We need a gantry cutting machine for our service yards: one machine with a plasma torch and an abrasive waterjet, working over a water tank. At the moment a plate gets rough-cut in one place and trucked elsewhere for its clean edges. We'll build 12 a year for ourselves and our own fitters will look after them, so worn parts have to be replaceable on site. Both tools must reach every point of a 2.5 x 6 m plate without moving it. Stock goes up to 150 mm thick, with up to 400 kg per square metre on the table. I want 500 mm/s rapids both ways and positioning within 0.3 mm. The water has to come up over the plate or drop clear of it, an 80 mm change within two minutes.

Each yard gives you a flat concrete bay of 15 x 7 m with 4 m of headroom. Plates arrive by overhead crane, so nothing may hang over the table once the machine is parked. That crane lifts 2 t, and our trailer takes pieces up to 7 x 4 m. Expect wet garnet and plasma dust everywhere. People walk on both sides, so there must be an emergency stop at the operator's place and on each side of whatever moves.

Supply is 460 V three-phase. Stay with 4,137 bar water, which our crews already service, and a garnet pot at 3 bar. The 360 A plasma source exists and stands outside the bay. We're a plate and welding shop: our milling table takes about 2.5 m in one setting, and we don't cut gears.

## Design

## What the plate asks for

Two tools side by side share less width than either covers alone. At 210 mm apart, a carriage travel of 3,070 mm leaves 2,860 mm in common, or 2,840 mm between limit switches. Along the rails they share 6,790 mm. That sets a tank of 3,480 x 7,000 mm. It stands 180 mm forward, so that the parked gantry leaves it open, and 6,610 mm remain for both tools: from 265 mm behind the front wall to 125 mm short of the tank's rear end.

Moving mass is estimated at 2,000 kg for the gantry, 140 kg of it carriage. I size for 1 m/s², which reaches 500 mm/s in half a second.

| Choice | Taken | Weighed | Why it loses |
|---|---|---|---|
| What moves | Gantry | Table | 2.5 x 6 x 400 = 6,000 kg of plate would move, with the water |
| Long drive | Rack and pinion | Ball screw | 35 mm core, 7.4 m between bearings: whirls near 2 rev/s, so a 40 mm lead gives 80 mm/s |
| Tools | One carriage | Two carriages | Another drive and more chains, with no gain in common width |
| Hoses | Track beside the tank | Festoon above; chain on the floor | One blocks the crane, the other lies in garnet |
| Water level | Air chamber behind the tank | Chamber under the slats | The jet would cut it |

## Two rails that never stay parallel

The gauge is 4,000 mm. A 20 K change moves it by 4,000 x 12e-6 x 20 = 1 mm, so only the left truck has side rollers. The right truck's 70 mm flat wheels float on the 64 mm rail head. Each truck has a switch and a motor, so homing squares the gantry.

At 593 mm/s with peak thrust, one truck brings ½ x 1,000 x 0.593² + 4,400 x 0.04 = 352 J to its buffer, which is rated at 390 J. That is about 11 kN per truck. With the carriage at one end it is 361 J, too near the rating on an estimated mass: the gantry must be weighed before release, and its top speed lowered if need be. With the centre of mass about 0.9 m above the rail, the stop makes (22 - 8.8) x 0.9 = 12 kN·m against roughly 19.6 x 0.5 = 10 kN·m of weight. The gantry could lift, so hooks reach under the rail heads with 1.5 mm of play.

## A pinion that follows its rack

Motor, 15:1 gearbox and 25-tooth module 2 pinion hang from a plate on short rails. Two springs press the pinion into both flanks and let it move 2 mm either way. Each gives 70.7 N/mm x 14 mm = 990 N. Teeth push back with 4,400 x tan 20° = 1,600 N. With the springs 2 mm longer they give 1,700 N together, a margin that their tolerance can use up. A sleeve inside each spring stops the pinion jumping a tooth at the fitted length, but from 2 mm longer it leaves 4 mm, the teeth's full working depth. Stiffer springs or a lower peak must settle this.

| Axis | Needs | Has, rated / peak |
|---|---|---|
| Gantry | 2,000 N to accelerate, plus about 500 N of rolling and hose drag | 3,640 / 8,800 N |
| Carriage | 140 N, plus drag | 1,820 / 4,400 N |
| Each lift | 22 kg x 9.81 = 216 N | 700 / 2,100 N |

Rated force is 3.2 N·m x 15 x 0.95 / 0.025 m = 1,820 N per motor. The peak is held to the gearbox's 110 N·m. At 500 mm/s the motor turns at 2,865 rpm.

## Beam, carriage and lifts

The front tube, 260 x 180 x 12.5, carries the carriage. With 140 kg at mid-span it sags 1,373 x 4,000³ / (48 x 210,000 x 50.4e6) = 0.17 mm. The rear tube's 100 x 180 x 8 section in that place would sag 0.53 mm. Ribs join the two tubes and carry the deck.

Rail seats are milled after welding, on two 2,150 mm bars, each within one setting. Size 30 rails and the rack lie against milled shoulders.

Each lift has a 16 x 10 ball screw, two size 15 rails and a motor with a holding brake. A lower cover slides inside a fixed upper one and keeps splash off screw and guide blocks.

## Water that rises and a floor that survives

The chamber holds 2.85 x 1.37 m of water. Air pushes it down from 700 mm to the duct tops at 114 mm: 2.28 m³, spread over 24.2 m² of tank, is 94 mm. The surface moves from about 27 mm under the slat tops to 67 mm over them, where a weir takes the excess.

With the level raised, nearly 780 mm of water between work and floor spends the jet. Slats, carriers and bearers are bare steel, dropped in or bolted, and changed when worn. At 400 kg/m² a carrier takes 0.27 x 400 x 9.81 = 1,060 N/m. Over 1,480 mm that is 290 N·m, or 31 N/mm² in the 96 x 6 mm left under its slots.

## Hoses over 6.8 m of travel

Hoses enter near the track's middle and run through two opposed steel chains to an arm on the gantry's mast. A carrier with five large drums supports the upper run. Two 4 mm ropes draw it at half the gantry's speed, so the chains needn't pull it. Plastic energy chains on the deck serve the carriage. High-pressure water crosses to the jet in a looped stainless whip.

## Pieces and processes at 12 a year

No volume here pays for moulds or dies.

| Pieces | Material | Process and what it asks |
|---|---|---|
| Trucks | S235 | Laser, bend, weld; top faced square to the axles |
| Beam tubes | S355 | Sawn, welded |
| Rail seats | S235 | Welded on, then milled |
| Wheels, axles | 42CrMo4 | Turned; wheels ground |
| Rail hooks | S355 | Laser, flat profile |
| Carriage and lift plates | 6061-T6 | Laser or milling; dowel holes reamed through both pieces |
| Lift covers | DC01, 1.5 mm | Laser, fold, weld, seam ground flush |
| Tank, chamber | S235 | Laser, weld, epoxy |
| Garnet pot | S235, S355 head | Rolled shell, spun dish, weld |
| Track, mast | S235 | Sawn sections, weld |
| Rail scrapers | POM | Laser |

Racks, pinions, crane rail, profile rails, bearings, motors, chains, cutting heads and pump are bought.

## Power and stopping

Supply enters at a post with a lockable main switch. The gantry has a 30 A circuit and the pump a 63 A feeder. Handbooks give a 37 kW motor 65 A at 460 V, so that feeder must carry at least 1.25 x 65 = 81 A, and the 100 A inlet must be checked with it. Stop buttons on the console, behind each leg and on the pump open a safety relay. Arc and pump stop at once, the axes brake, and after 0.5 s the contactor drops.

## Erecting and upkeep

1. Anchor and level the rail pads; lay rails and racks.
2. Weld the tank halves together, add the chamber, then bearers, carriers and slats.
3. Lower the trucks onto the rails and fit the hooks.
4. Bolt and dowel the beam on; add carriage and lifts.
5. Fit deck, cabinet and console, then track, carrier and mast.
6. Place pot and pump, lay hoses, test the stops, fit the bellows last.

The rails' bellows frames unscrew from outside. Hatches open the legs, and manholes open the chamber.

Even with the buffers pressed home, the pump stands 750 mm clear of the beam and just over 500 mm clear of the drive cabinet. Placed 350 mm further forward, it would leave 450 mm to the parked beam, less than the 500 mm that ISO 13854 gives for a body.

## Check against the brief

| Target | Verdict |
|---|---|
| 2.5 x 6 m by both tools | Met: 2,840 x 6,610 mm |
| 150 mm stock | Met: about 168 mm under the torch even 45 mm below its top stop |
| 400 kg/m² | Met: carriers at 31 N/mm² |
| 500 mm/s | Met: 2,865 rpm against the 2,984 rpm (312.5 rad/s) at which 3.2 N·m makes 1,000 W, and 2,500 of 3,640 N. The 593 mm/s now set takes 3,400 rpm, which the motor's maker must allow, or it must be lowered |
| 0.3 mm | To be tested; the gearbox's 7 arcmin alone gives 0.05 mm, to which rack pitch error and frame twist have to be added |
| 80 mm of water | Met: 94 mm |
| Water over the plate or clear of it | Clear: met. Over: met for plates up to 65 mm, missed for thicker stock. Question to the yards: must that lie under water too? It would take weir and walls at least 150 - 67 = 83 mm higher, a chamber (27 + 150) / 94 = 1.9 times as large, the pump moved further back to make room for it, and a right leg and tools that clear the taller walls |
| Within two minutes | To be tested; estimated 60 s up, 90 s down |
| 15 x 7 m bay | Met: 13.4 x 6.0 m |
| 4 m headroom | To be tested: mast 3.0 m, whip about 3.6 m |
| Open table | Met: parked at the rear switches, the jet's arm is 5 mm behind the end of the tank. With the tank centred on the tools' travel it would overhang by about 175 mm, so tank and chamber stand 180 mm further forward, which leaves the tools 6,790 - 180 = 6,610 mm in common. The control lets the gantry over the end wall only with both tools raised, as the buffers don't stop a lowered tool short of it |
| 2 t lifts | Met: tank half about 1.4 t (floor 0.77, walls 0.43, ribs and bars 0.16) |
| 7 x 4 m pieces | Met: carrier sides 6.2 m, tank half 3.53 x 3.48 m |
| Stops | Met: console and both legs |
| People on both sides | Missed: the console passes the track's pillars at 3,300 - 2,866 = 434 mm, under ISO 13854's 500 mm; its arm must be at least 75 mm shorter. At the front end of its travel it also comes within about 300 mm of the garnet pot, which must stand 250 mm further forward |
| 460 V, 360 A | 460 V: met by the ratings of amplifiers and pump, but the pump's feeder must be larger. 360 A: missed so far; the torch is rated for it, but the arc starter and leads still have to be chosen for 360 A, and the deck's hose chain may have to be wider: it has only 22 mm for the arc lead and its coolant hoses together |
| 4,137 bar water | Missed so far: pump, valve, head and fittings are rated for it, but the hose in the long chains still has to be proved at that pressure. People walk beside it, so its maker must rate it for 4,137 bar at the chains' bend, and it needs a proof test above that and a burst sleeve; a stiffer hose may ask for larger drums, and if no maker rates one so high, jointed steel tube with swivels must replace it. Neither this line nor the choice of 360 A starter and leads is in the model that follows, and no machine may be released without both |
| Pot at 3 bar | To be tested under pressure; shell at 0.3 x 380 / 4 = 29 N/mm². The shallow 4 mm dish and the flat head are loaded harder and must be worked out first |
| Wear parts replaceable on site | Met for slats, carriers, bearers and bellows, which lift out or unscrew. Not shown for wheels and rack drives, which go in from below before the trucks stand on the rails: jacking points and a way out have to be worked out |
| 2.5 m milling table | Met: rack bars 2,438 mm, beam seats 2,150 mm a setting; the beam is reset for its second half |
| Garnet and dust | To be tested; bellows close the rails and the beam's face |

Also open before release:
- The tools touch bare slats 168 and 171 mm down, before the lower switches trip. The control therefore ends their travel at 165 and 168 mm; the lower switches and stops must move up together to match.
- If the carriage overruns into its buffer with a tool at cutting height, the tool can hit the slat carriers' raised ends. Cross stops and switch cams 50 mm further in would prevent it and leave 2,740 mm in common.
- The lift rails' lowest 270 mm are bare to splash when the slide is up. They need a bellows under the lower cover, which isn't in the model yet.

design.py (build123d, millimetres) builds the pieces and their assembly, and ends with product, the parts list, where each made piece names the folder of its shop programs. Its other words: bodies: what moves as one, the first standing still; joins: how the copies of a body hold; joints: a tree, each at 0 in the pose drawn; stops: copies that meet at the end of a range; loops: pins that close a linkage; couples: gears, screws, belts and cables; followers: pushed along until they touch; springs: their two ends; cables: drawn only; order: each copy with the way it comes from, and how far; show: about six seconds of the product at work; stands: false if it is held, hung or bolted down; mounted: what a wall, door or bench holds; slings: cloth or cord fast to two bodies; yearly: how many are made in a year; spec: the ratings, loads, sizes and flows of such a product; drives: what moves each axis; tools: tool points with their payload; tolerances: datums, sizes and fits that matter, by piece. Part 1 of 6:

FILE: design.py
"""Floor-rail gantry cutter with a plasma and an abrasive waterjet station, over a water tank."""

import math

from build123d import *


# Rails. Pieces are drawn for the right side, +x outward; the left side takes them turned half round.
GAUGE = 4000
RAIL_START, RAIL_LONG, RAIL_SHORT = -1170, 4876, 1068
RAIL_END = RAIL_START + 2 * RAIL_LONG + RAIL_SHORT
RAIL_HIGH, RAIL_FOOT, RAIL_HEAD, RAIL_WEB, RAIL_TOE = 132, 132, 64, 14, 10  # ASCE 85 crane rail
WEB_PITCH, WEB_HOLE_Z = RAIL_LONG / 8, 75.5
PAD_W, PAD_L, PAD_T, PAD_TOP = 324, 170, 20, 30
PAD_YS = [RAIL_START + 110] + [RAIL_START + k * RAIL_LONG / 6 for k in range(1, 14)]
CLIP_X, CLIP_SHIFT, JACKS = 85, 4, [(88, 55), (-88, -55)]  # slotted clips set the rail sideways, jacks in height
RAIL_TOP = PAD_TOP + RAIL_HIGH
MODULE, PINION_TEETH = 2, 25
TOOTH, PINION_R = MODULE * math.pi, MODULE * PINION_TEETH / 2
RACK_SIDE, RACK_HOLE_X, RACK_SINK = 24, -14, 7  # square rack; its holes lie behind the pitch line
RACK_PITCH, SHOULDER = 125, 5  # between a rack's screws; height of the milled edge that racks and cross rails lie against
RACK_BAR_W, RACK_BAR_T, RACK_BAR_L = 50, 25, RAIL_LONG / 2
BAR_SCREWS, BAR_PINS = [RACK_PITCH * k for k in range(-9, 10)], [RACK_PITCH / 2]  # the shoulder lines a length of rack up, and one dowel keeps its place
PIN_D, DOWEL_D, DOWEL_L, PIN_DEEP = 6, 12, 30, 17  # dowels, and the depth of their blind holes
RAIL_RACK_TEETH = 1164
RAIL_RACK_HOLES, RAIL_RACK_PINS = ([k * RACK_BAR_L + y for k in (-1, 0, 1) for y in row] for row in (BAR_SCREWS, BAR_PINS))
RACK_X, RACK_Z, RACK_MID = 60, 100, RAIL_START + 9 * WEB_PITCH  # pitch line beside the rail
BAR_BOLTS = [k * WEB_PITCH for k in (-1.5, -0.5, 0.5, 1.5)]
CAM_SIZE, CAM_SCREWS, TRIP = (80, 12, 30), [(-28, 0), (28, 0)], 10  # a cam trips its switch before the buffer, and holds it through the stroke
GUIDE, GUIDE_T, GUIDE_L = 50, 5, (RAIL_END - RAIL_START) / 2
TAB_T, TAB_SCREWS = 4, [(30, 52), (62, 52)]
BRACKET_W, BRACKET_H, BRACKET_FOOT, BRACKET_T = 230, 300, 110, 12
BRACKET_RIBS, BRACKET_ANCHORS = [-110, -37, 37, 110], [(-73, -45), (73, -45)]
BRACKET_SPARES, BRACKET_TOE_HOLE = [(x, 265) for x in (-67, 0, 67)], (0, -103)
COVER_W, COVER_TOP, COVER_LOW, COVER_FOLD, COVER_PLEATS = 312, 258, 36, 30, 150
FRAME_T, FRAME_SCREWS, FRAME_CORNER_SCREWS = 5, [(-67, 205), (67, 205)], [(-132, 245), (132, 245)]
FRAME_HALF, FRAME_WAY_TOP, TRUCK_FRAME_SCREWS = 110, 227, [(-92, 178), (92, 178)]  # a frame's screws are turned from outside the bellows
SCRAPER_T, SCRAPER_SCREWS = 8, [(-28, 175), (28, 175)]
SCRAPER_WASHER = (6.4, 18, 1.6)  # ISO 7093
# At full speed and peak thrust each truck brings 350 J to its buffer, which makes 11 kN on the bracket; the carriage brings 220 J.
BUFFER_THREAD, BUFFER_STROKE, BUFFER_L, BUFFER_IN, BUFFER_BUTTON = 24, 40, 133, 36, (21, 16)  # M24 x 1.5; lengths out of and in its seat
BUFFER_ROD_D, BUFFER_Z = 40, 205

# Trucks
GANTRY_Y, GANTRY_RANGE = 975, [-20, 6825]  # at the rear end the raised tools stand behind the tank
TRUCK_HALF, TRUCK_OUT, TRUCK_IN = {"left": 802, "right": 700}, 115, 105
TRUCK_LOW, TRUCK_NOSE, TRUCK_WAIST, TRUCK_TOP = 200, 465, 668, 1070
LEG_HALF, LEG_KNEE, LEG_LEAN, LEG_BEND = 450, 680, 20, 15
LEG_CAP_T, LEG_CAP_IN = 20, -262
LEG_BOLTS = [(x, y) for x in (-190, 60) for y in (-360, -105, 105, 360)]  # one pattern for both legs; the pair under the front tube stays empty
LEG_DOWELS, LEG_CABLE_HOLE, LEG_WAY_D = [(-65, -105), (-65, 105)], (20, 0), 100
CONSOLE_WAY, CONSOLE_WAY_D = (-295, 927), 36
WHEEL_D, WHEEL_W, OVERHANG = 200, 70, 152
AXLE_Z = RAIL_TOP + WHEEL_D / 2
AXLE_D, AXLE_PLAY, AXLE_HEAD, AXLE_HEAD_T, AXLE_THREAD, AXLE_NOSE = 40, 0.02, 95, 6, 35, 18
AXLE_SCREWS = [(-24, -24), (24, 24)]
WHEEL_BEARING, WHEEL_SEAT, WHEEL_RIB, WHEEL_BORE = (40, 80, 28), 79.96, 12, 72  # sealed spherical roller bearing BS2-2208-2RS in a P7 seat
SPACER_D, SPACER_BORE = 50, 40.2
SPACER_L = TRUCK_IN - WHEEL_RIB / 2 - WHEEL_BEARING[2]  # the locknut draws the truck's plates onto this stack
SILL_W, SILL_Z, SILL_NOTCH, SILL_FLOOR = 50, (165, 225), 46, 185  # a notch over each side roller takes its nut
ROLLER_D, ROLLER_W, ROLLER_GAP, ROLLER_STUD, ROLLER_COLLAR, ECCENTRIC = 47, 24, 0.8, (20, 40.4), (24, 18), 1  # KRE 47 cam follower
ROLLER_X, ROLLER_Y = (RAIL_HEAD + ROLLER_D) / 2, -6  # the collar's bore in the sill; turning the stud moves its roller 1 either way
HOOK_T, HOOK_SCREWS, HOOK_SIDE_GAP, HOOK_LIFT = 12, [(-92, 208), (92, 208)], 4, 1.5  # hooks under the rail head hold the trucks down
END_SCREWS = [(-95, 438), (95, 438), (-60, 332), (-16, 332)]
HATCH_Z, HATCH_SCREWS = 910, [(y, z) for y in (-65, 65) for z in (-45, 45)]
LEG_SPARES = [(y, side * z) for y, z in ((-200, 90), (-165, 45), (165, 45), (200, 90), (432, 90)) for side in (-1, 1)]  # tapped for accessories, about the hatch
STATION_AT, STATION_SIZE, STATION_SCREWS, STATION_WAY_D = (40, 950), (68, 53), [(-25, -25), (25, 25)], 25  # a stop button behind each leg
HOOD_HALF, HOOD_DEEP, HOOD_TOP, HOOD_EAVE, WINDOW_HALF = 140, 45, 570, 545, 130
HOOD_SCREWS = [(y, z) for y in (-155, 155) for z in (235, 520)]
SWITCH_X, SWITCH_Y, TRAVEL_SWITCH_SCREWS = 78, -185, [(0, -30), (0, 30)]  # ahead of the drive on both trucks, so that homing squares the gantry
RAIL_CAM_YS = [GANTRY_Y + SWITCH_Y + travel + side * (CAM_SIZE[0] / 2 - TRIP) for side, travel in zip((-1, 1), GANTRY_RANGE)]
FRONT_COVER_L = {hand: GANTRY_Y - half - RAIL_START - 2 * FRAME_T for hand, half in TRUCK_HALF.items()}
REAR_COVER_L = {hand: RAIL_END - GANTRY_Y - half - 2 * FRAME_T for hand, half in TRUCK_HALF.items()}
FRONT_ROD = {hand: cover + 2 * FRAME_T + GANTRY_RANGE[0] - HOOK_T - BUFFER_L for hand, cover in FRONT_COVER_L.items()}
REAR_ROD = {hand: cover + 2 * FRAME_T - GANTRY_RANGE[1] - HOOK_T - BUFFER_L for hand, cover in REAR_COVER_L.items()}

# Rack drive, the same in both trucks and the carriage; origin in the pinion, +x away from the rack
GEAR_RATIO, NOSE_D, OUTPUT_D = 15, 70, 20
DRIVE_Z, DRIVE_T, DRIVE_HALF, DRIVE_BODY, DRIVE_EAR = 67, 20, 48, 92, 115
GEARBOX_Z, MOTOR_Z = DRIVE_Z + DRIVE_T, 202
GEARBOX_SCREWS = [(x, y) for x in (-36, 36) for y in (-36, 36)]
SHELF_Z, SHELF_T, SHELF_OUT, MESH_RAIL_X, MESH_RAIL_Y, MESH_RAIL_HOLES = 115, 15, 55, -15, 69, [-60, 0, 60]
# The springs hold the pinion on both flanks of the rack, with 2 x 990 N against at most 1,600 N from the teeth
SPRING_Y, SPRING_SEAT, SPRING_FITTED, SPRING_FREE, SPRING_D, SPRING_WIRE, SPRING_COILS = 105, -20, 52, 66, 20, 4, 9
LUG_T, MESH_RAIL_L, MESH_FLOAT = 15, 140, 2  # the drive follows the rack so far either way
MESH_SLEEVE = (8.4, 11, SPRING_FITTED - MESH_FLOAT)  # inside each spring: keeps the pinion from jumping a tooth
GUARD_T, GUARD_HALF, GUARD_TIP, GUARD_FLOOR, GUARD_SCREWS = 2, 38, -20, -14.5, [(y, DRIVE_Z + DRIVE_T / 2) for y in (-24, 24)]
# Servos: flange, pilot, half the screws' pitch, screw, shaft, length
AXIS_SERVO, LIFT_SERVO, SERVO_FLANGE, SERVO_PLUG = (80, 70, 32, 6, 16, 150), (60, 50, 24.75, 5, 14, 186), 8, 25
# Profile rails: width, height, screw, counterbore depth; block height, width, length, half the holes' pitch along and across, thread depth
GUIDE_15, GUIDE_20, GUIDE_30 = (15, 15, 4, 5.3, 28, 34, 61, (13, 13), 6), (20, 17.5, 5, 8.5, 30, 44, 92.2, (25, 16), 6), (28, 26, 8, 12, 45, 60, 97, (20, 20), 11)
RAIL_SLOT, RAIL_SLOT_PLAY = 2, 0.3  # mesh and lift rails lie in milled slots, and are set parallel with a gauge

# Beam; origin at the middle of the front tube's lower front edge
BEAM_Y, BEAM_Z, BEAM_HALF, BEAM_H = 565, 1105, 2150, 180
FRONT_TUBE, REAR_TUBE, REAR_TUBE_Y = (260, BEAM_H, 12.5, 25), (100, BEAM_H, 8, 16), 575  # width, height, wall, corner
BEAM_DEEP, BEAM_END_T, BEAM_FOOT_T = 950, 8, 15
RIB_XS, OUTRIGGER_XS, RIB_T = [-1700, -600, 400, 1700], [-1700, -600, 400, 1300, 2010], 10
RIB_WAY, RIB_WAY_Y, RIB_WAY_Z, DECK_WAY_D = (200, 100, 30), 418, 95, 80
FACE_T, FACE_H, FACE_CLAMP_HOLES = 20, 210, [(100 + 390 * k, 0) for k in range(6)]  # under the rails
CROSS_RAIL_ZS, CROSS_RAIL_L, CROSS_RAIL_HOLES = [30, 180], 3800, [80 * (k + 0.5) for k in range(-24, 24)]
CROSS_RACK_Y, CROSS_RACK_Z, CROSS_RACK_TEETH, CROSS_RACK_L = -73, 120, 540, 1696  # two lengths of rack, each on its bar
CROSS_BAR_SCREWS, CROSS_BAR_PINS = [RACK_PITCH * k for k in range(-6, 7)], BAR_PINS
CROSS_RACK_HOLES, CROSS_RACK_PINS = ([side * CROSS_RACK_L / 2 + x for side in (-1, 1) for x in row] for row in (CROSS_BAR_SCREWS, CROSS_BAR_PINS))
TANK_X, CROSS_LIMIT = 40, 1535  # the carriage runs about the tank's middle; on a buffer pressed home its tools still clear the walls
CROSS_BUFFER, CROSS_STOP_T = (-112, 105), 25
SKIRT_FRONT, SKIRT_TOP, SKIRT_LOW, SKIRT_LIP, SKIRT_FOLD, SKIRT_PLEATS = -185, 240, -38, -45, 26, 72
CHEEK_SCREWS = [(205, 20), (205, 160), (22, 20)]
SKIRT_SCREWS = [(-25, 228), (-85, 228), (-145, 228), (-85, 193), (-168, 185), (-168, 125), (-168, 40), (-168, -12), (-85, 12)]
DECK_FRONT, DECK_T, DECK_SLOT = 125, 4, 10
DECK_Z = BEAM_H + DECK_T
DECK_SCREWS = [(x, 180) for x in (-2060, -1000, 100, 2060)] + [(x, 625) for x in (-2060, -1000, 100, 1000, 1900)]
DECK_WAYS = {"chain": (200, 385), "box": (-2090, 790), "mast": (2060, 500)}  # cable holes
STRUT, STRUT_YS, STRUT_SPAN, STRUT_SCREWS = 40, [685, 925], (-2090, 1990), [-2060, -1100, -20, 700, 1950]
BASE_XS, BASE_T, BASE_Y = {"box": -1830, "gas": -285, "air": 1280}, 6, sum(STRUT_YS) / 2
BASE_Z = DECK_Z + STRUT + BASE_T
BASE_SCREWS = [(x, y - BASE_Y) for x in (-170, 170) for y in STRUT_YS]
UNIT_SCREWS = [(x, y) for x in (-125, 125) for y in (-60, 60)]
GAS_BOX, GAS_BOX_LIFT, GAS_LEGS = (172, 150, 135), 50, [(x, y) for x in (-76, 76) for y in (-65, 65)]
GAS_LINES, GAS_LINE_Z, GAS_PORT_X, REGULATOR_AT, GAS_TAP = {"plasma gas": -32, "shield gas": 8}, 25, 135, (-110, 44), (-30, 115)
BOX_SIZE, BOX_X, BOX_T = (190, 260, 151.5), -25, 1.5
BOX_PILLARS = [(x, y) for x in (-78, 78) for y in (-113, 113)]
BOX_GLANDS = [(-1, -75), (-1, 75), (1, -75)]
BOARD_SIZE, BOARD_HOLES, BOARD_LIFT, GLAND_Z = (100, 140, 1.6), [(x, y) for x in (-44, 44) for y in (-64, 64)], 15, 72
BOARD_PLUGS = [(-38, -35), (-38, 32), (38, -20)]  # travel switch, supply and CNC, carriage
WHIP_POST, WHIP_SCREWS = (200, 850), [(x, y) for x in (-35, 35) for y in (-30, 30)]
BEAM_STUD, SHELF_STUD, MAST_STUD_Z, PILLAR_STUD_Z = (1500, 130), (-72, 0), 1250, 370  # earth points
TROUGH_XS, TROUGH_L, TROUGH_Y, TROUGH_W, TROUGH_H, TROUGH_T = [695, 1551], 850, 295, 320, 131, 3
TROUGH_SCREWS = [(-350, 0), (350, 0)]
LINK_PITCH, LINK_H, LINK_W, LINK_CHEEK, LINK_PIN, LINKS, CHAIN_START = 91, 64, 110, 6, 20, 30, 432
CHAINS = {"hose": (205, 9, 8), "cable": (385, 10, 6)}  # y, links that lie in the trough, hinges in the bend
LINK_SWING, CHAIN_RISE = 30, {name: LINK_PITCH / math.tan(math.pi / (2 * chain[2])) for name, chain in CHAINS.items()}
CHAIN_Z, CHAIN_SCREWS = DECK_Z + TROUGH_T + LINK_H / 2, [(LINK_PITCH / 2, -25), (LINK_PITCH / 2, 25)]

# Drive cabinet behind the deck; origin in the middle of its back, y down, z toward its door
CABINET_AT, CABINET_SIZE, CABINET_T, DOOR_T, CABINET_ARM_T = (1330, 995, 140), (800, 400, 192), 1.5, 18, 16
CABINET_SCREWS = [(x, y) for x in (-378, 378) for y in (-178, 178)]
GLAND_XS, GLAND_Y, GLAND_HOLE = [40 * k - 300 for k in range(16)], 160, 20.5
TRAY_Y, TRAY_Z, TRAY_SIZE, TRAY_STUD = -25, 15, (720, 300, 3), (300, 125)  # the mounting plate, and its earth point
TRAY_SCREWS = [(x, y) for x in (-345, 345) for y in (-135, 135)]
TRAY_HOLE_D = 7  # ISO 273 coarse for M6
AMPLIFIER_XS, SUPPLY_X, RELAY_X, CONTACTOR_X, MODULE_EAR = [75 * k - 315 for k in range(5)], 85, 175, 265, 95

# Carriage; origin as the beam's, at the carriage's middle
CARRIAGE_X, CARRIAGE_HALF, SIDE_T, SIDE_BACK, SIDE_KNEE, SIDE_TOP, BRIDGE_POST_L = -130, 215, 15, 45, 520, 632, 90
CARRIAGE_TOP = SIDE_TOP + BRIDGE_POST_L
CARRIAGE_RANGE = [TANK_X + side * CROSS_LIMIT - CARRIAGE_X for side in (-1, 1)]
SADDLE_X, SADDLE_Y, SADDLE_Z, SADDLE_W, SADDLE_T, SADDLE_H = 165, -FACE_T - GUIDE_30[4], 105, 70, 40, 260
SADDLE_TOP_XS, RACK_WAY = [-20, 20], (60, 15)
SADDLE_SCREWS = [(SADDLE_Y - SADDLE_T / 2, z) for z in CROSS_RAIL_ZS]
SADDLE_PINS, APRON_PIN_Z = [(SADDLE_Y - SADDLE_T / 2, SADDLE_Z + z) for z in (-37, 37)], 220
APRON_Y, APRON_T, APRON_TOP, APRON_ZS = -170, 20, 675, [-15, 140, 300, 450, 595]
CARRIAGE_FRAME_SCREWS = [(-147, z) for z in (20, 100, 180)]
BRIDGE_T, BRIDGE_LOW, BRIDGE_YS = 5, CARRIAGE_TOP - CHAIN_RISE["hose"] + CHAIN_RISE["cable"], [-155, -65]
CROSS_SWITCH, CROSS_SWITCH_SCREWS = (65, 241), [(-12, 0), (12, 0)]
CROSS_CAMS = [(TANK_X + side * (CROSS_LIMIT + CAM_SIZE[0] / 2 - TRIP) - CARRIAGE_HALF - 15, CROSS_SWITCH[0]) for side in (-1, 1)]
TOW_X, TOW_DROP, TOW_SCREWS = CHAIN_START - 5 * LINK_PITCH - CARRIAGE_X, CARRIAGE_TOP - CHAIN_Z - CHAIN_RISE["hose"], [(-25, -30), (-25, 30)]
SIDE_WAY = (-105, 660)  # the cables come in over the side, between the bridge's posts
HUB_Z, HUB_SCREWS = 585, [(0, -68), (0, 68)]
HUB_PORTS = [(x, z) for z in (45, 15, -15, -45) for x in (-20, 20)]

# Lifts; origin at the foot of the column's face
LIFT_X, LIFT_Z, LIFT_RANGE = 105, -92, [-200, 45]  # the tools reach the bare slats before the lower switch
COLUMN_W, COLUMN_T, COLUMN_H = 180, 25, 1080
LIFT_Y = APRON_Y - APRON_T - COLUMN_T
COLUMN_SCREWS = [(x, z) for x in (-77, 77) for z in (90, 410, 730)]
COLUMN_PINS, HEAD_PIN_XS, NUT_PIN_XS = [(77, 250), (-77, 540)], [-15, 15], [-12, 12]
COLUMN_EDGE_SCREWS = [(COLUMN_T / 2, z) for z in (230, 490, 575, 635, 665, 1015, 1055)]
LIFT_RAIL_X, LIFT_RAIL_Z, LIFT_RAIL_L, LIFT_RAIL_HOLES = 35, 365, 720, [60 * k - 330 for k in range(12)]
LIFT_BLOCK_ZS = [275, 607]  # all inside the lower cover
SLIDE_W, SLIDE_T, SLIDE_Z = 117, 15, (107, 697)
SLIDE_BACK = RAIL_SLOT - GUIDE_15[4]
SLIDE_FACE = SLIDE_BACK - SLIDE_T
SCREW_Y, SCREW_D, SCREW_LEAD, SCREW_L, SHOULDER_Z = -75, 16, 10, 400, 816  # ball screw 16 x 10
NUT_D, NUT_Z, NUT_BLOCK, NUT_BLOCK_XS = 28, 697, (70, 62, 40), [-24, 24]
NUT_SCREWS = [(19 * math.cos(math.radians(a)), 19 * math.sin(math.radians(a))) for a in (45, 135, 225, 315)]
SCREW_BEARING, HOUSING, HOUSING_TOP, HOUSING_BORE = (12, 32, 16), (100, 105, 25), 832, 26  # 3201
CAP_T, CAP_SCREWS, HEAD_XS = 4, [(-25, 0), (25, 0)], [-35, 35]
LID_Z, LID_T = 909, 15
SHEET, UPPER_COVER, LOWER_COVER = 1.5, (126, 180, 609, LID_Z), (120, 177, 228, 830)  # width, depth, from, to; the lower slides in the upper
COVER_LIP = 12
UPPER_SCREWS = [(y, LID_Z - LID_T / 2) for y in (-155, -30)]
LOWER_SCREWS = [(SLIDE_BACK - SLIDE_T / 2, z) for z in (275, 530)]
POST_D, POST_L, POST_SEAT, DOG_Z = 20, 18, 11, 477
STOP_ZS = [DOG_Z + LIFT_RANGE[0] - POST_D, DOG_Z + LIFT_RANGE[1] + POST_D]
SENSOR_ZS, SENSOR_WAY = [STOP_ZS[0] + 25, STOP_ZS[1] - 25], (0, 787)
ARM_Z, ARM_T, ARM_W, ARM_CORNER, ARM_XS = 117, 20, 100, 25, [-40, 0, 40]
TORCH_Y, TORCH_D, TORCH_BORE, TORCH_TIP, TORCH_SCREWS = -255, 45, 55, -58, [(x, y) for x in (-27, 27) for y in (-27, 27)]
JET_Y, JET_TIP, JET_BORE, JET_SCREWS = -290, -55, 52, [(-36, 0), (36, 0)]
JET_TOP = ARM_Z + ARM_T - JET_TIP
PROBE_AT, PROBE_THREAD, PROBE_DROP = (-32, -235), 16, 115
PROBE_STROKE, PROBE_BORE, PROBE_ROD, PROBE_PISTON, FEELER_SEAT = 40, 12, 6, (60, 70), 10  # air sends the feeler from 16 over the nozzle's tip to 24 under it
HOPPER, HOPPER_SCREWS = (35, -145), [(0, -24), (0, 24)]
TEE, TEE_SCREWS = (-150, 400), [(0, -22), (0, 22)]
WHIP_BAR = (15, 120, 70)  # inside the cover, takes the whip's bending to the slide
WHIP_BAR_SCREWS = [((SLIDE_W - WHIP_BAR[0]) / 2, TEE[1] + z) for z in (-22, 22)]
STARTER_Z, STARTER_Y, STARTER_SIZE, PERCH_T = 1117, 245, (160, 390, 190), 5
PERCH_SCREWS = [(x, z) for x in (-45, 45) for z in (1000, 1060)]
STARTER_SCREWS, VALVE_Y, VALVE_SCREWS = [(x, y) for x in (-50, 50) for y in (-60, 150)], 290, [(-30, 0), (30, 0)]

# Mast; origin on the deck, under the front tube
MAST_X, MAST_Y, MAST_TUBE, MAST_GAP, MAST_LEAN = 2100, 640, (50, 50, 4, 8), 220, 28
MAST_FOOT_T, MAST_KNEE, MAST_TOP, MAST_RUNG = 12, 946, 1716, 700
MAST_SHIFT = (MAST_KNEE - MAST_FOOT_T) * math.tan(math.radians(MAST_LEAN))
MAST_STRUT_L, MAST_RUNG_L = math.hypot(MAST_KNEE - MAST_FOOT_T, MAST_SHIFT), MAST_GAP - MAST_TUBE[1] / math.cos(math.radians(MAST_LEAN))
MAST_SCREWS = [(x, y) for x in (-55, 37) for y in (-30, 110, 270)]
MAST_WEB_H, MAST_WEB_T, TOW_T, TOW_ZS = 260, 8, 25, (1523, 1610)
DISCONNECT_Z, DISCONNECT_ZS = 1065, [-60, 60]
MAST_SLEEVE, ARM_SLEEVE, SLEEVE_PLAY = (15, 3), (25, 4), 0.25  # tubes welded in where a bolt crosses a hollow section: diameter, wall
GAUGE_Z, GAUGE_REACH = 340, 80
GAUGE_BLOCK, GAUGE_SEAT, GAUGE_BRACKET_T, GAUGE_THREAD, GAUGE_INLET_Y = (30, 40, 44), -7, 10, 16, 26  # coned M16 x 1.5 high-pressure port
GAUGE_SCREWS = [(GAUGE_INLET_Y, z) for z in (-15, 15)]
TOW_Y, TOW_HOLES = MAST_SHIFT + MAST_GAP / 2, [(310 + 55 * k, 1520) for k in range(5)]
TIE_ROOM, TIE_Z, STRUT_TIES = 24, 1430, [480, 830]  # cable ties hold two hoses behind the rear tube

# Console; origin on the arm's pivot, at its underside
PIVOT, ARM_SWING, ARM_TUBE, ARM_SPAN, SWIVEL_X = (2178, 570, 817), -28, (80, 140, 4, 8), (-40, 600), 530
ARM_LUG_T, SWIVEL_D, SWIVEL_H, SWIVEL_BASE = 10, 70, 45, (130, 76, 5)
CONSOLE_SIZE, CONSOLE_TILT, CONSOLE_T, STAND_T, STAND_BACK = (440, 340, 95), 15, 2, 6, 45
CONSOLE_SCREWS, STOP_BUTTON = [(x, y) for x in (-50, 50) for y in (-130, -30)], (180, 130)  # 100 x 100 pattern
SWIVEL_SCREWS, CONSOLE_PLUG, SCREEN, SCREEN_AT = [(-22, 0), (22, 0)], (-110, -100), (304, 228), (-10, 10)

# Tank; origin on the floor at the middle of the front wall
TANK_W, TANK_L, TANK_H, TANK_T, TANK_LIP = 3480, 7000, 890, 6, 30
TANK_IN, TANK_MODULE = TANK_W / 2 - TANK_T, TANK_L / 2  # two halves, joined on site
TANK_Y = -180  # so far forward that the parked gantry leaves the table open
TANK_END = TANK_Y + TANK_L
FLOOR_T, FLOOR_L = 8, (TANK_MODULE + TANK_LIP) / 2  # two stock plates to a half; 780 of water over them spends the jet
FLOOR_RIB_TOP, FLOOR_RIB_LAP, LIMBER, LIMBER_XS = 110, 60, (80, 30), [-750, 750]  # the ribs keep a bed of spent garnet on the floor
PANEL_BAR, PANEL_THREAD = (25, 20), 13  # bars with blind threads, welded tight behind the front wall
PANEL_XS, PANEL_W, PANEL_LOW, PANEL_T, PANEL_EDGE = [-875, 875], 1630, 45, 2, 18
PANEL_SCREW_ZS = [150 + 138 * k for k in range(6)]
BEARER_XS, BEARER_T, BEARER_TOP, BEARER_END = [-1480, 0, 1480], 8, 660, TANK_MODULE - 150  # bolted in, and changed when worn, like carriers and slats
CLEAT, CLEAT_BOLTS = (12, 30), [(TANK_T + 17, z) for z in (300, 580)]  # by these the bearers hold the end walls
CARRIER_PITCH, CARRIER_PAIR, CARRIER_T, CARRIER_Z, CARRIER_END = 535, 80, 6, (615, 760), TANK_IN - 4
PAIR_YS = [TANK_MODULE + CARRIER_PITCH * (k + 0.5) for k in range(-6, 0)]
CARRIER_YS = [45] + [y + side * CARRIER_PAIR / 2 for y in PAIR_YS for side in (-1, 1)]  # of one half
WORK_Z, SLAT_T, SLAT_H, SLAT_GAP, SLAT_ROW = 787, 3, 76, 4, 3 * CARRIER_PITCH  # rows meet inside a pair, so that each end has its carrier
SLAT_XS, SLAT_L, END_SLAT_L = [86 * (k - 18.5) for k in range(38)], SLAT_ROW - SLAT_GAP, 1080
BOND, BOND_LUG = (CARRIER_END - 28, 830), (50, CARRIER_PAIR - CARRIER_T, 40)  # each pair of carriers is bolted to a bare lug on the wall, the cutting current's way back
SLOT_PLAY = 0.4
# The air chamber stands behind the tank, out of the jet's reach. Air drives its water through two ducts and raises the tank's level by 95, up to the weir
CHAMBER, CHAMBER_T, CHAMBER_END_T, CHAMBER_EAVE, CHAMBER_BAYS, ROOT_GAP = (2880, 1380, 700), 5, 6, 10, 5, 2
DUCT, DUCT_L, DUCT_XS, DUCT_Z = (100, 250, 6, 12), 330, [-1130, -350], 70
CHAMBER_X, CHAMBER_Y, BAY_W = 130, TANK_L + DUCT_L + CHAMBER[1] / 2, (CHAMBER[0] + 2 * CHAMBER_EAVE) / CHAMBER_BAYS
MANHOLE, MANHOLE_AT, MANHOLE_RIM, GASKET_T = (460, 280, 60), (0, 350), 36, 3
MANHOLE_SCREWS = [(x, z) for x in (-225, -112.5, 0, 112.5, 225) for z in (-158, 158)] + [(x, z) for x in (-248, 248) for z in (-53, 53)]
AIR_PIPE, RISER_Y, RISER_TOP = (60, 3), -600, 820  # the vent stands on the fourth bay
WEIR, WEIR_AT, WEIR_BOX, WEIR_BOX_T, WEIR_BOX_Z, WEIR_OUTLET_Y = (200, 15), (500, 862), (260, 200, 100), 3, 780, 45
AIR_PORT, SENSOR_PORT, DRAIN, DRAIN_D = (950, 640), (1410, 600), (-750, 60), 50
EARTH_PAD, TANK_EARTH = (90, 40, 8), (1090, 200)
TANK_STUDS = [(TANK_EARTH[0] + x, TANK_EARTH[1]) for x in (30, -30)]
STOCK, STOCK_AT = (2300, 3280, 12), [(110, 1940), (110, 5240)]

# Overhead track and hose carrier; origin on the floor under the track's middle line
TRACK_X, TRACK_Z, TRACK_HALF, TRACK_MID, TRACK_L, TRACK_GAP = 2980, 2100, 180, 4410, 4468, 2
TRACK_YS = [TRACK_MID + k * (TRACK_L + TRACK_GAP) for k in (-1, 0, 1)]  # three sections, welded and painted at the works and bolted on site
CHANNEL = (50, 130, 7)
TRACK_TOP = TRACK_Z + CHANNEL[1]
PILLAR_X, PILLAR_YS, PILLAR_TUBE = 380, [TRACK_MID + 3060 * k for k in range(-2, 3)], (120, 120, 6, 12)
PILLAR_ANCHORS = [(x, y) for x in (-120, 120) for y in (-120, 120)]  # jack screws, which set the track's height and level
TRACK_BOLT_X, TRACK_SHIFT, TRACK_WASHER = 209, 5, (10.5, 30, 2.5)  # wide holes under ISO 7093 washers set it sideways
FISH_PLATE, FISH_BOLT_YS = (10, 300, 70), [40, 120]
PILLAR_ARM = (80, 120, 8)
DRUM_YS, DRUM_Z, DRUM_D, DRUM_CORE, DRUM_HALF, DRUM_RIM, DRUM_T = [750, 1650, 3620, 5640, 6640], 2495.5, 540, 430, 165, 178, 3
DRUM_SHEET, HUB_SEAT = 2, 30
IDLER_YS, IDLER_D, IDLER_CORE = [2615, 4590], 240, 140
IDLER_Z = DRUM_Z + (DRUM_CORE - IDLER_CORE) / 2
HUB_D, HUB_BORE, HUB_HALF, BUSH, SPINDLE_D, SEAM = 40, 24, 220.5, (20, 26, 25), 19.95, 0.4
SIDE_X, CARRIER_SIDE_T, SIDE_SPAN, SIDE_Z = 224, 8, (620, 3100, 6770), (2440, 2495)
TROLLEY_YS, TROLLEY_D, TROLLEY_W, TROLLEY_BORE = [690, 6700], 150, 20, 16
TROLLEY_Z = TRACK_TOP + TROLLEY_D / 2
TROLLEY_PLATE, TROLLEY_SCREWS = (6, 76), [(-24, 2470), (24, 2470)]
CROSS_TIE, CROSS_TIE_YS, CROSS_TIE_SCREWS = (120, 16), [sum(DRUM_YS[:2]) / 2, sum(DRUM_YS[-2:]) / 2], [(-38, 2470), (38, 2470)]
DOUBLER_T, DOUBLER_YS, DOUBLER_SCREWS = 4, DRUM_YS[1::2], [(side * y, z) for side in (-1, 1) for y in (185, 210) for z in (2452, 2480)]
KEEPER_YS, KEEPER_LEG, KEEPER_Z, KEEPER_T = [820, 1650, 3620, 5640, 6570], (20, 40, 4), TRACK_TOP + 5, 6
# A flanged roller under each keeper's foot runs along the channel's flange and reaches under it
GUIDE_ROLLER_D, GUIDE_FLANGE_D, GUIDE_GAP, GUIDE_ROLLER_Y = 29, 50, 2.5, -40
GUIDE_ROLLER_X = TRACK_HALF + CHANNEL[0] + GUIDE_GAP + GUIDE_ROLLER_D / 2
SHOULDER_L, SHOULDER_HEAD = 25, 24  # ISO 7379, 16 x 25
CARRIER_ROLLER_D = 50  # under the three inner drums
CARRIER_ROLLER_Z = TRACK_TOP + CARRIER_ROLLER_D / 2
RUNG_YS, RUNG_W, RUNG_T = range(1900, 10000, 735), 80, 8  # carry the fixed hoses under the track
CARRIER_RANGE = [(travel + side * BUFFER_STROKE) / 2 for side, travel in zip((-1, 1), GANTRY_RANGE)]
# Two opposed wire ropes run from the tray round the end drums to the tow arm, and draw the carrier either way at half the gantry's speed
ROPE_D, ROPE_X, ROPE_POST, ROPE_POST_Z, ROPE_ARM_Z, TERMINAL_L, TERMINAL_THREAD = 4, 152, (12, 120, 40), 30, 12, 60, 12
# Beside the ropes two steel chains carry the hoses, free of the carrier's pull
BAND_H, BAND_WAIST, BAND_HALF, BAND_PITCH, BAND_T, BAND_PIN, BAND_SWING = 60, 13.5, 140, 175, 4, 12, 45
BAND_BASE, BAND_SCREW_XS, TRACK_TRAY_Z, TRACK_TRAY_T = (40, 6), [-110, 110], TRACK_TOP - 12, 4
BAND_ZS = (TRACK_TRAY_Z + BAND_H / 2, DRUM_Z + DRUM_CORE / 2 + BAND_H / 2 + 1)
BANDS = {"front": (-1, 31), "rear": (1, 39)}  # way from its anchor along y, links
BAND_PINS = [(0, 0), (BAND_PITCH, 0)]
TOW_RISE, RAMP_LINKS = 15, 4  # the last links rise to the tow link, which so passes the drums' cores with 16 and their flanges with 23 to spare
RAMP, TOW_Z = math.asin(TOW_RISE / (RAMP_LINKS * BAND_PITCH)), BAND_ZS[1] + TOW_RISE
FEED_Y, ANCHOR_PIN, INLET_Z, INLET_SCREWS = 4878, 436, 600, [(0, -150), (0, 150)]  # where the hoses leave the chains, and the inlet on its post
ANCHOR_SCREWS = [(x, FEED_Y + side * (ANCHOR_PIN - BAND_PITCH / 2)) for x in BAND_SCREW_XS for side in (-1, 1)]

# Abrasive pot and pump; origins on the floor under their middles
POT_AT, POT_D, POT_T, POT_Z, DISH_H = (3415, -185), 760, 4, (455, 1370), 170
POT_LEG, POT_LEG_T, POT_LEG_H, POT_LEG_SLOPE, DISH_KNUCKLE = 65, 6, 650, 35, 115
NAME_PLATE, NAME_PLATE_Z, NAME_PLATE_T, VALVE_GUARD_ANGLE = (260, 12), (820, 1050), 3, 178  # its place and width in degrees
POT_HEAD_Z, POT_HEAD_T, POT_BAR, FILLER_SCREWS = 1330, 25, 3, [(x, y) for x in (-50, 50) for y in (-50, 50)]
POT_CORNER = (POT_LEG + POT_LEG_T) / 2 + math.sqrt(POT_D**2 / 8 - (POT_LEG - POT_LEG_T) ** 2 / 4)
BOSS_D, BOSS_L, BOSS_THREAD = 25, 30, 16
POT_PORTS = {"air": (172, 930), "vent": (172, 1260)}  # angle round the shell, height
LID_SHEET, LID_RIM, HANDLE_D, HANDLE_W, HANDLE_H, HANDLE_BEND = 2, 45, 10, 120, 55, 25
HANDLE_Z, HANDLE_ANGLES = 1235, (110, 290)
PUMP_AT, PUMP_SIZE, PUMP_TOP = (-10, 9900), (1530, 1500, 1030), 1430  # 750 clear of the beam with the buffers pressed home

# Metric screws. All that ride on the gantry and the carrier are set in medium thread locker.
COARSE = {3: 0.5, 4: 0.7, 5: 0.8, 6: 1, 8: 1.25, 10: 1.5, 12: 1.75, 16: 2}
CLEAR = {3: 3.4, 4: 4.5, 5: 5.5, 6: 6.6, 8: 9, 10: 11, 12: 13.5, 16: 17.5}
CAP_HEAD = {3: (5.5, 2.5), 4: (7, 3), 5: (8.5, 4), 6: (10, 5), 8: (13, 6), 10: (16, 8), 12: (18, 10)}  # ISO 4762
BUTTON_HEAD = {3: (5.7, 1.65, 2), 4: (7.6, 2.2, 2.5), 5: (9.5, 2.75, 3), 6: (10.5, 3.3, 4), 8: (14, 4.4, 5)}  # ISO 7380
HEX_HEAD = {10: (16, 6.4), 12: (18, 7.5), 16: (24, 10)}  # ISO 4017
CLINCH, STUD_L = {6: (8.7, 11, 4)}, 25  # clinch nuts: shank, body, height; welded terminal studs


# Features. Across X a point is (y, z), across Y (x, z), across Z (x, y). A span is (from, to), or a length about 0.
CUT, KEEP = Mode.SUBTRACT, Mode.INTERSECT


def ends(span):
    return (min(span), max(span)) if isinstance(span, tuple) else (-span / 2, span / 2)


def point(axis, level, u=0, v=0):
    return {"X": (level, u, v), "Y": (u, level, v), "Z": (u, v, level)}[axis]


def moved(points, du=0, dv=0):
    return [(u + du, v + dv) for u, v in points]


def grid(half_u, half_v):
    return [(u, v) for u in (-half_u, half_u) for v in (-half_v, half_v)]


def both_sides(half):
    """A whole outline from its right half."""
    return half + [(-u, *rest) for u, *rest in reversed(half)]


def outline(corners):
    """A sketch through corners; a third number rounds that corner."""
    area = sum(a[0] * b[1] - b[0] * a[1] for a, b in zip(corners, corners[1:] + corners[:1]))
    with BuildSketch() as sketch:
        Polygon(*[c[:2] for c in corners[:: 1 if area > 0 else -1]], align=None)
        for u, v, radius in (c for c in corners if len(c) == 3):
            fillet(sketch.vertices().sort_by_distance((u, v, 0))[0], radius)
    return sketch.sketch


def pad(axis, span, sketch, mode=Mode.ADD):
    low, high = ends(span)
    plane = {"X": Plane.YZ.offset(low), "Y": Plane.XZ.offset(-high), "Z": Plane.XY.offset(low)}[axis]
    extrude(plane * sketch, amount=high - low, dir=plane.z_dir, mode=mode)


def profile(axis, span, corners, mode=Mode.ADD):
    pad(axis, span, outline(corners), mode)


def plate(axis, span, u, v, radius=0, at=((0, 0),), mode=Mode.ADD):
    """Rectangles u by v at each point, extruded along the axis."""
    (u0, u1), (v0, v1) = ends(u), ends(v)
    with BuildSketch() as sketch:
        with Locations(*moved(at, (u0 + u1) / 2, (v0 + v1) / 2)):
            RectangleRounded(u1 - u0, v1 - v0, radius) if radius else Rectangle(u1 - u0, v1 - v0)
    pad(axis, span, sketch.sketch, mode)


def block(x, y, z, mode=Mode.ADD):
    plate("Z", z, x, y, mode=mode)


def boss(axis, span, d, at=((0, 0),), mode=Mode.ADD):
    with BuildSketch() as sketch:
        with Locations(*at):
            Circle(d / 2)
    pad(axis, span, sketch.sketch, mode)


def holes(axis, span, d, at=((0, 0),)):
    boss(axis, span, d, at, CUT)


def pin_holes(way, level, at):
    """Blind reamed holes in the face that looks that way; they end in the drill's point."""
    with Locations(*[facing(way, level, *spot) * Pos(0, 0, -PIN_DEEP) for spot in at]):
        Cylinder(PIN_D / 2, PIN_DEEP, align=(Align.CENTER, Align.CENTER, Align.MIN), mode=CUT)
        Cone(0, PIN_D / 2, 0.3 * PIN_D, align=(Align.CENTER, Align.CENTER, Align.MAX), mode=CUT)


def hexagon(axis, span, flats, at=((0, 0),), mode=Mode.ADD):
    with BuildSketch() as sketch:
        with Locations(*at):
            RegularPolygon(flats / 2, 6, major_radius=False)
    pad(axis, span, sketch.sketch, mode)


def turned(corners, mode=Mode.ADD):
    """Revolves corners (radius, z) about Z."""
    revolve(Plane.XZ * outline(corners), Axis.Z, mode=mode)


def tube(axis, span, size, at=((0, 0),)):
    wide, high, wall, corner = size
    plate(axis, span, wide, high, corner, at)
    plate(axis, span, wide - 2 * wall, high - 2 * wall, corner - wall, at, CUT)


def channel(span, size):
    """A channel along Y with its back on x = 0."""
    wide, high, t = size
    block((0, wide), span, high)
    block((t, wide), span, high - 2 * t, CUT)


def strip(path, t, radius):
    """The corners of a sheet t thick, bent along the middle line path to an inside radius."""
    ways = [math.atan2(b[1] - a[1], b[0] - a[0]) for a, b in zip(path, path[1:])]
    faces = {1: [], -1: []}
    for (u, v), before, after in zip(path, ways[:1] + ways, ways + ways[-1:]):
        turn = (after - before + math.pi) % math.tau - math.pi
        middle, reach = before + turn / 2, t / 2 / math.cos(turn / 2)
        for side, face in faces.items():
            corner = (u - side * reach * math.sin(middle), v + side * reach * math.cos(middle))
            face.append((*corner, radius + t * (side * turn < 0)) if abs(turn) > 1e-9 else corner)
    return faces[1] + faces[-1][::-1]


def bent(axis, span, path, t, radius):
    profile(axis, span, strip(path, t, radius))


def pan(size, t):
    """A box folded up from its floor on z = 0, with relieved corners."""
    x, y, high = (size[0] - t) / 2, (size[1] - t) / 2, size[2]
    bent("Y", size[1] - 6 * t, [(-x, high), (-x, t / 2), (x, t / 2), (x, high)], t, t)
    bent("X", size[0] - 6 * t, [(-y, high), (-y, t / 2), (y, t / 2), (y, high)], t, t)
    plate("Z", (3 * t, high), t, size[1] - 2 * t - 0.6, at=[(-x, 0), (x, 0)])
    plate("Z", (3 * t, high), size[0] - 2 * t - 0.6, t, at=[(0, -y), (0, y)])


def mitre(z, angle, side):
    """Saws an upright tube off above (side 1) or below (-1) a cut through z that rises toward +y."""
    rise = 60 * math.tan(math.radians(angle))
    profile("X", 120, [(-60, z - rise), (60, z + rise), (60, z + side * 100), (-60, z + side * 100)], CUT)


def pleats(axis, length, count, section, fold):
    """Bellows along the axis; section(inset) gives the open line of a crest or a valley."""
    rims = []
    pitch, wall = length / count, 1
    crest = min(2.5, pitch / 6)
    for level, inset in [(0, 0), *[(k * pitch + step, inset) for k in range(count) for step, inset in ((crest, 0), (pitch / 2, fold), (pitch - crest, 0))], (length, 0)]:
        rims.append([point(axis, level, *p) for p in section(inset) + section(inset + wall)[::-1]])
    flanks = [[a[i - 1], a[i], b[i], b[i - 1]] for a, b in zip(rims, rims[1:]) for i in range(len(a))]
    add(Solid(Shell([Face(Wire.make_polygon(corners)) for corners in [rims[0], *flanks, rims[-1]]])), clean=False)


# Standard parts
def make_cap_screw(d, length):
    head, key = CAP_HEAD[d]
    with BuildPart() as p:
        turned([(0, -length), (d / 2 - 0.5, -length), (d / 2, 0.5 - length), (d / 2, 0), (head / 2, 0), (head / 2, 0.9 * d), (head / 2 - 0.1 * d, d), (0, d)])
        hexagon("Z", (0.45 * d, d), key, mode=CUT)
    return p.part


def make_button_screw(d, length):
    head, high, key = BUTTON_HEAD[d]
    with BuildPart() as p:
        turned([(0, -length), (d / 2 - 0.5, -length), (d / 2, 0.5 - length), (d / 2, 0), (head / 2, 0), (head / 2, 0.15 * high), (0.45 * head, 0.4 * high), (0.2 * head, high), (0, high)])
        hexagon("Z", (0.4 * high, high), key, mode=CUT)
    return p.part


def make_hex_bolt(d, length):
    flats, high = HEX_HEAD[d]
    with BuildPart() as p:
        turned([(0, -length), (d / 2 - 0.6, -length), (d / 2, 0.6 - length), (d / 2, 0), (0, 0)])
        hexagon("Z", (0, high), flats)
    return p.part


def make_clinch_nut(d):
    shank, body, high = CLINCH[d]
    with BuildPart() as p:
        turned([(d / 2, -0.9), (shank / 2, -0.9), (shank / 2, 0), (body / 2, 0), (body / 2, high), (d / 2, high)])
    return p.part


def make_earth_pad():
    with BuildPart() as p:
        block(*EARTH_PAD[:2], (0, EARTH_PAD[2]))
    return p.part


def make_terminal_stud():
    with BuildPart() as p:
        boss("Z", (0, STUD_L), 10)
        hexagon("Z", (2, 8), 16)
        boss("Z", (8, 12), 22)
        hexagon("Z", (12, 20), 16)
    return p.part


def make_grommet(hole, t):
    r = hole / 2
    lip = r + min(5, hole // 16)
    with BuildPart() as p:
        turned([(r - 5, -2), (lip, -2), (lip, 0), (r, 0), (r, t), (lip, t), (lip, t + 2), (r - 5, t + 2)])
    return p.part


def make_ring(bore, outside, high):
    with BuildPart() as p:
        boss("Z", (0, high), outside)
        holes("Z", (0, high), bore)
    return p.part


def make_dowel(d):
    with BuildPart() as p:
        boss("Z", (0, DOWEL_L), d)
        chamfer(p.edges().filter_by(GeomType.CIRCLE), 0.5)
    return p.part


def make_nut(d, flats, high):
    with BuildPart() as p:
        hexagon("Z", (0, high), flats)
        holes("Z", (0, high), d)
    return p.part


def make_locknut(d, outside, high):
    with BuildPart() as p:
        boss("Z", (0, high), outside)
        holes("Z", (0, high), d)
        with PolarLocations(outside / 2, 4):
            Box(4, 4, 3 * high, mode=CUT)
    return p.part


def make_standoff(d, flats, high, stud):
    with BuildPart() as p:
        hexagon("Z", (0, high), flats)
        boss("Z", (-stud, 0), d)
        holes("Z", (high - 2.5 * d, high), d)
    return p.part


def make_bearing_ring(size, inner):
    """The inner ring with its rolling elements, or the outer ring."""
    bore, outside, wide = size
    r = (bore + outside) / 4 - (outside - bore) / 10 + (0 if inner else 0.03)
    track = r + (outside - bore) / 6
    edge = bore / 2 if inner else outside / 2
    shoulder = wide / 4 - (0 if inner else 0.03)
    with BuildPart() as p:
        turned([(edge, 0, wide / 20), (r, 0), (r, shoulder), (track, shoulder), (track, wide - shoulder), (r, wide - shoulder), (r, wide), (edge, wide, wide / 20)])
        if not inner:  # the seals lie under the faces
            for span in ((0, 0.5), (wide - 0.5, wide)):
                holes("Z", span, 2 * track)
    return p.part


def make_buffer():
    d, high = BUFFER_BUTTON
    with BuildPart() as p:  # body, lock nut and plunger as one, with the plunger out
        boss("Z", (-BUFFER_IN, BUFFER_L - high - BUFFER_STROKE), BUFFER_THREAD)
        hexagon("Z", (0, 8), 30)
        boss("Z", (0, BUFFER_L), 8)
        boss("Z", (BUFFER_L - high, BUFFER_L), d)
    return p.part


def make_gland():
    with BuildPart() as p:
        boss("Z", (-8, 0), 20)
        hexagon("Z", (0, 6), 24)
        boss("Z", (6, 11), 20)
        hexagon("Z", (11, 24), 24)
        holes("Z", (-8, 24), 13)
    return p.part


def make_floor_anchor():
    with BuildPart() as p:  # the length in the concrete is left off
        boss("Z", (-BRACKET_T, 22), 16)
        boss("Z", (0, 3), 30)
        hexagon("Z", (3, 16), 24)
    return p.part


def guide_section(guide, play=0):
    half, high = guide[0] / 2 + play, guide[1]
    return both_sides([(half, 0), (half, 0.45 * high), (0.74 * guide[0] / 2 + play, 0.58 * high), (0.74 * guide[0] / 2 + play, 0.68 * high), (half, 0.8 * high), (half, high + play)])


def make_profile_rail(guide, length, screws):
    _, high, screw, sink = guide[:4]
    with BuildPart() as p:
        profile("X", length, guide_section(guide))
        holes("Z", (0, high), CLEAR[screw], [(x, 0) for x in screws])
        holes("Z", (high - sink, high), CAP_HEAD[screw][0] + 0.8, [(x, 0) for x in screws])
    return p.part


def make_guide_block(guide):
    screw, _, high, wide, long, half, deep = guide[2:]
    with BuildPart() as p:
        block(0.68 * long, wide, (0.15 * high, high))
        block(long, wide - 1, (0.15 * high, high - 1))
        profile("X", long, guide_section(guide, 0.03), CUT)
        holes("Z", (high - deep, high), screw, grid(*half))
    return p.part


def make_rack(teeth, screws, pins):
    """Pitch line on x = 0, teeth toward +x, a gap at y = 0."""
    slope = math.tan(math.radians(20))
    tip, root = TOOTH / 4 - MODULE * slope, TOOTH / 4 + 1.25 * MODULE * slope
    flank = [(-1.25 * MODULE, -root), (MODULE, -tip), (MODULE, tip), (-1.25 * MODULE, root)]
    half, back = teeth * TOOTH / 2, MODULE - RACK_SIDE
    edge = [corner for k in range(teeth) for corner in moved(flank, 0, (k + 0.5) * TOOTH - half)]
    with BuildPart() as p:  # the butt joints of the set are left off
        block((back, -2 * MODULE), 2 * half, RACK_SIDE)
        with Locations(*[(RACK_HOLE_X, y, RACK_SIDE / 2) for y in screws]):
            CounterBoreHole(3.5, 5.5, RACK_SINK)
        holes("Z", RACK_SIDE, PIN_D, [(RACK_HOLE_X, y) for y in pins])
        teeth = Face(Wire.make_polygon([(x, y, -RACK_SIDE / 2) for x, y in [(-2 * MODULE, -half), (-1.25 * MODULE, -half), *edge, (-1.25 * MODULE, half), (-2 * MODULE, half)]]))
        extrude(teeth, amount=RACK_SIDE, dir=(0, 0, 1), clean=False)
    return p.part

def make_pinion():
    """Involute teeth, one of them on -x."""
    base = PINION_R * math.cos(math.radians(20))
    involute = lambda r: math.tan(math.acos(min(base / r, 1))) - math.acos(min(base / r, 1))
    half = lambda r: TOOTH / 4 / PINION_R + involute(PINION_R) - involute(r)
    radii = [PINION_R - 1.25 * MODULE, base, PINION_R - 0.4 * MODULE, PINION_R, PINION_R + MODULE / 2, PINION_R + MODULE]
    tooth = [(r, -half(r)) for r in radii] + [(r, half(r)) for r in reversed(radii)]
    with BuildPart() as p:
        profile("Z", RACK_SIDE - 2, [(-r * math.cos(a + k * math.tau / PINION_TEETH), -r * math.sin(a + k * math.tau / PINION_TEETH)) for k in range(PINION_TEETH) for r, a in tooth])
        boss("Z", (11, 20), 36)
        holes("Z", 40, OUTPUT_D)
        block((0, OUTPUT_D / 2 + 2.8), 6, 40, CUT)  # DIN 6885 keyway
    return p.part


def make_gearbox():
    flange, pilot, half, screw = AXIS_SERVO[:4]
    with BuildPart() as p:
        boss("Z", (22, GEARBOX_Z), NOSE_D - 0.04)
        chamfer(p.edges().sort_by(Axis.Z)[0], 2)
        plate("Z", (GEARBOX_Z, GEARBOX_Z + 12), 90, 90, 8)
        boss("Z", (GEARBOX_Z, MOTOR_Z), 78)
        plate("Z", (MOTOR_Z - 25, MOTOR_Z), flange, flange, 4)
        holes("Z", (22, MOTOR_Z), 30.1)
        holes("Z", (99.95, 140.05), 60.1)
        holes("Z", (159.95, 170.05), 44.1)
        holes("Z", (MOTOR_Z - 4, MOTOR_Z), pilot)
        holes("Z", (GEARBOX_Z, GEARBOX_Z + 12), 6, GEARBOX_SCREWS)
        holes("Z", (MOTOR_Z - 14, MOTOR_Z), screw, grid(half, half))
    return p.part


def make_gearbox_output():
    with BuildPart() as p:
        boss("Z", (-10.5, 20), OUTPUT_D)
        block((0, OUTPUT_D / 2 + 2.5), 6, (-8, 17))  # its key
        boss("Z", (20, 149.5), 30)
        boss("Z", (100, 140), 60)  # planet carrier
        holes("Z", (-10.5, 6), 6)
    return p.part


def make_gearbox_input():
    with BuildPart() as p:
        boss("Z", (150, MOTOR_Z - 6), 30)
        boss("Z", (160, 170), 44)
        holes("Z", (MOTOR_Z - 31, MOTOR_Z), AXIS_SERVO[4])
        block((0, AXIS_SERVO[4] / 2 + 2.3), 5, (MOTOR_Z - 31, MOTOR_Z), CUT)
    return p.part


def make_servo(size):
    """Flange on z = 0, with the plug for its one cable on the encoder cap."""
    flange, pilot, half, screw, shaft, long = size
    with BuildPart() as p:
        plate("Z", (0, long - 28), flange, flange, 3)
        plate("Z", (SERVO_FLANGE, long), 2.8 * screw, 2.8 * screw, at=grid(half + 1, half + 1), mode=CUT)
        boss("Z", (long - 28, long), flange - 6)
        boss("Z", (long, long + SERVO_PLUG), 22)
        boss("Z", (-3, 0), pilot - 0.04)
        holes("Z", (-3, 20), shaft + 0.1)
        holes("Z", (19.95, long - 59.95), flange / 2 + 0.1)
        holes("Z", (0, SERVO_FLANGE), CLEAR[screw], grid(half, half))
    return p.part


def make_servo_rotor(size):
    flange, shaft, long = size[0], size[4], size[5]
    with BuildPart() as p:
        boss("Z", (-30, 20), shaft)
        block((0, shaft / 2 + 2), 5, (-28, -8))  # its key
        boss("Z", (20, long - 60), flange / 2)
    return p.part


# Rails
RACK_BACK = MODULE - RACK_SIDE
HEAD_UNDER = (90, 97)  # the underside of the rail's head, at the web and at the flank


def web_holes(length):
    return [(WEB_PITCH * (k + 0.5), WEB_HOLE_Z - PAD_TOP) for k in range(round(length / WEB_PITCH))]


def make_crane_rail(length):
    foot, web, head = RAIL_FOOT / 2, RAIL_WEB / 2, RAIL_HEAD / 2
    with BuildPart() as p:
        profile("Y", (0, length), both_sides([(foot, 0), (foot, RAIL_TOE), (44, RAIL_TOE), (web, 22), (web, HEAD_UNDER[0]), (head, HEAD_UNDER[1]), (head, RAIL_HIGH - 2), (head - 2, RAIL_HIGH)]))
        holes("X", RAIL_WEB, CLEAR[10], web_holes(length))
    return p.part


def make_rail_pad():
    with BuildPart() as p:
        block(PAD_W, PAD_L, (-PAD_T, 0))
        holes("Z", (-PAD_T, 0), 12, [(-CLIP_X, 0), (CLIP_X, 0)])
        holes("Z", (-PAD_T, 0), 24, JACKS)
    return p.part


def make_levelling_anchor():
    with BuildPart() as p:  # a hollow jack screw with its anchor stud; the length in the concrete is left off
        boss("Z", (0, 36), 24)
        hexagon("Z", (36, 46), 30)
        hexagon("Z", (46, 56), 18)
        boss("Z", (56, 60), 12)
    return p.part


def make_rail_clip():
    heel = RAIL_FOOT / 2 - CLIP_X
    with BuildPart() as p:
        profile("Y", 50, [(heel, 0), (20, 0), (20, 20), (heel - 8, 20), (heel - 18, 16), (heel - 18, RAIL_TOE), (heel, RAIL_TOE)])
        with BuildSketch():
            SlotCenterToCenter(2 * CLIP_SHIFT, CLEAR[12])
        extrude(amount=20, mode=CUT)
    return p.part


def make_rack_bar():
    top, x = RACK_BAR_T / 2, RACK_X + RACK_HOLE_X - RAIL_WEB / 2
    cams = [spot for y in RAIL_CAM_YS for spot in moved(CAM_SCREWS, abs(y - RACK_MID) - RACK_BAR_L)]
    with BuildPart() as p:
        block((0, RACK_BAR_W), RACK_BAR_L, (-top, top + SHOULDER))
        block((RACK_X + RACK_BACK - RAIL_WEB / 2, RACK_BAR_W), RACK_BAR_L, (top, top + SHOULDER), CUT)
        holes("X", (0, 24), 10, [(y, 0) for y in BAR_BOLTS])
        holes("Z", RACK_BAR_T, 6, [(x, y) for y in BAR_SCREWS])
        holes("Z", RACK_BAR_T, PIN_D, [(x, y) for y in BAR_PINS])
        holes("X", (RACK_BAR_W - 16, RACK_BAR_W), 6, both_sides(cams))
    return p.part


def make_trip_cam():
    long, wide, high = CAM_SIZE
    with BuildPart() as p:
        block(long, wide, (0, high))
        holes("Z", (0, high), CLEAR[6], CAM_SCREWS)
    return p.part


def make_bellows_guide():
    with BuildPart() as p:
        profile("Y", GUIDE_L, [(0, 0), (GUIDE, 0), (GUIDE, GUIDE_T), (GUIDE_T, GUIDE_T), (GUIDE_T, GUIDE), (0, GUIDE)])
        holes("X", (0, GUIDE_T), 5, both_sides(moved(TAB_SCREWS, -GUIDE_L / 2, -PAD_TOP)))
    return p.part


def make_guide_tab():
    with BuildPart() as p:
        bent("Z", 30, [(0, 80), (0, -1.5 * TAB_T), (-40, -1.5 * TAB_T)], TAB_T, TAB_T)
        holes("X", TAB_T, CLEAR[5], [(y, 0) for y, _ in TAB_SCREWS])
    return p.part


def make_bracket_back():
    with BuildPart() as p:
        block(BRACKET_W, (-BRACKET_T, 0), (0, BRACKET_H))
        holes("Y", (-BRACKET_T, 0), CLEAR[6], FRAME_SCREWS + BRACKET_SPARES)
        holes("Y", (-BRACKET_T, 0), CLEAR[12], [(0, BUFFER_Z)])
    return p.part


def make_bracket_foot():
    with BuildPart() as p:
        block(BRACKET_W, (-BRACKET_T - BRACKET_FOOT, -BRACKET_T), (0, BRACKET_T))
        holes("Z", (0, BRACKET_T), CLEAR[16], BRACKET_ANCHORS)
        holes("Z", (0, BRACKET_T), CLEAR[12], [BRACKET_TOE_HOLE])
    return p.part


def make_bracket_rib():
    high = BRACKET_H - BRACKET_T - 10
    with BuildPart() as p:
        profile("X", 10, [(0, 10), (-10, 0), (10 - BRACKET_FOOT, 0), (10 - BRACKET_FOOT, 10), (-12, high), (0, high)])
    return p.part
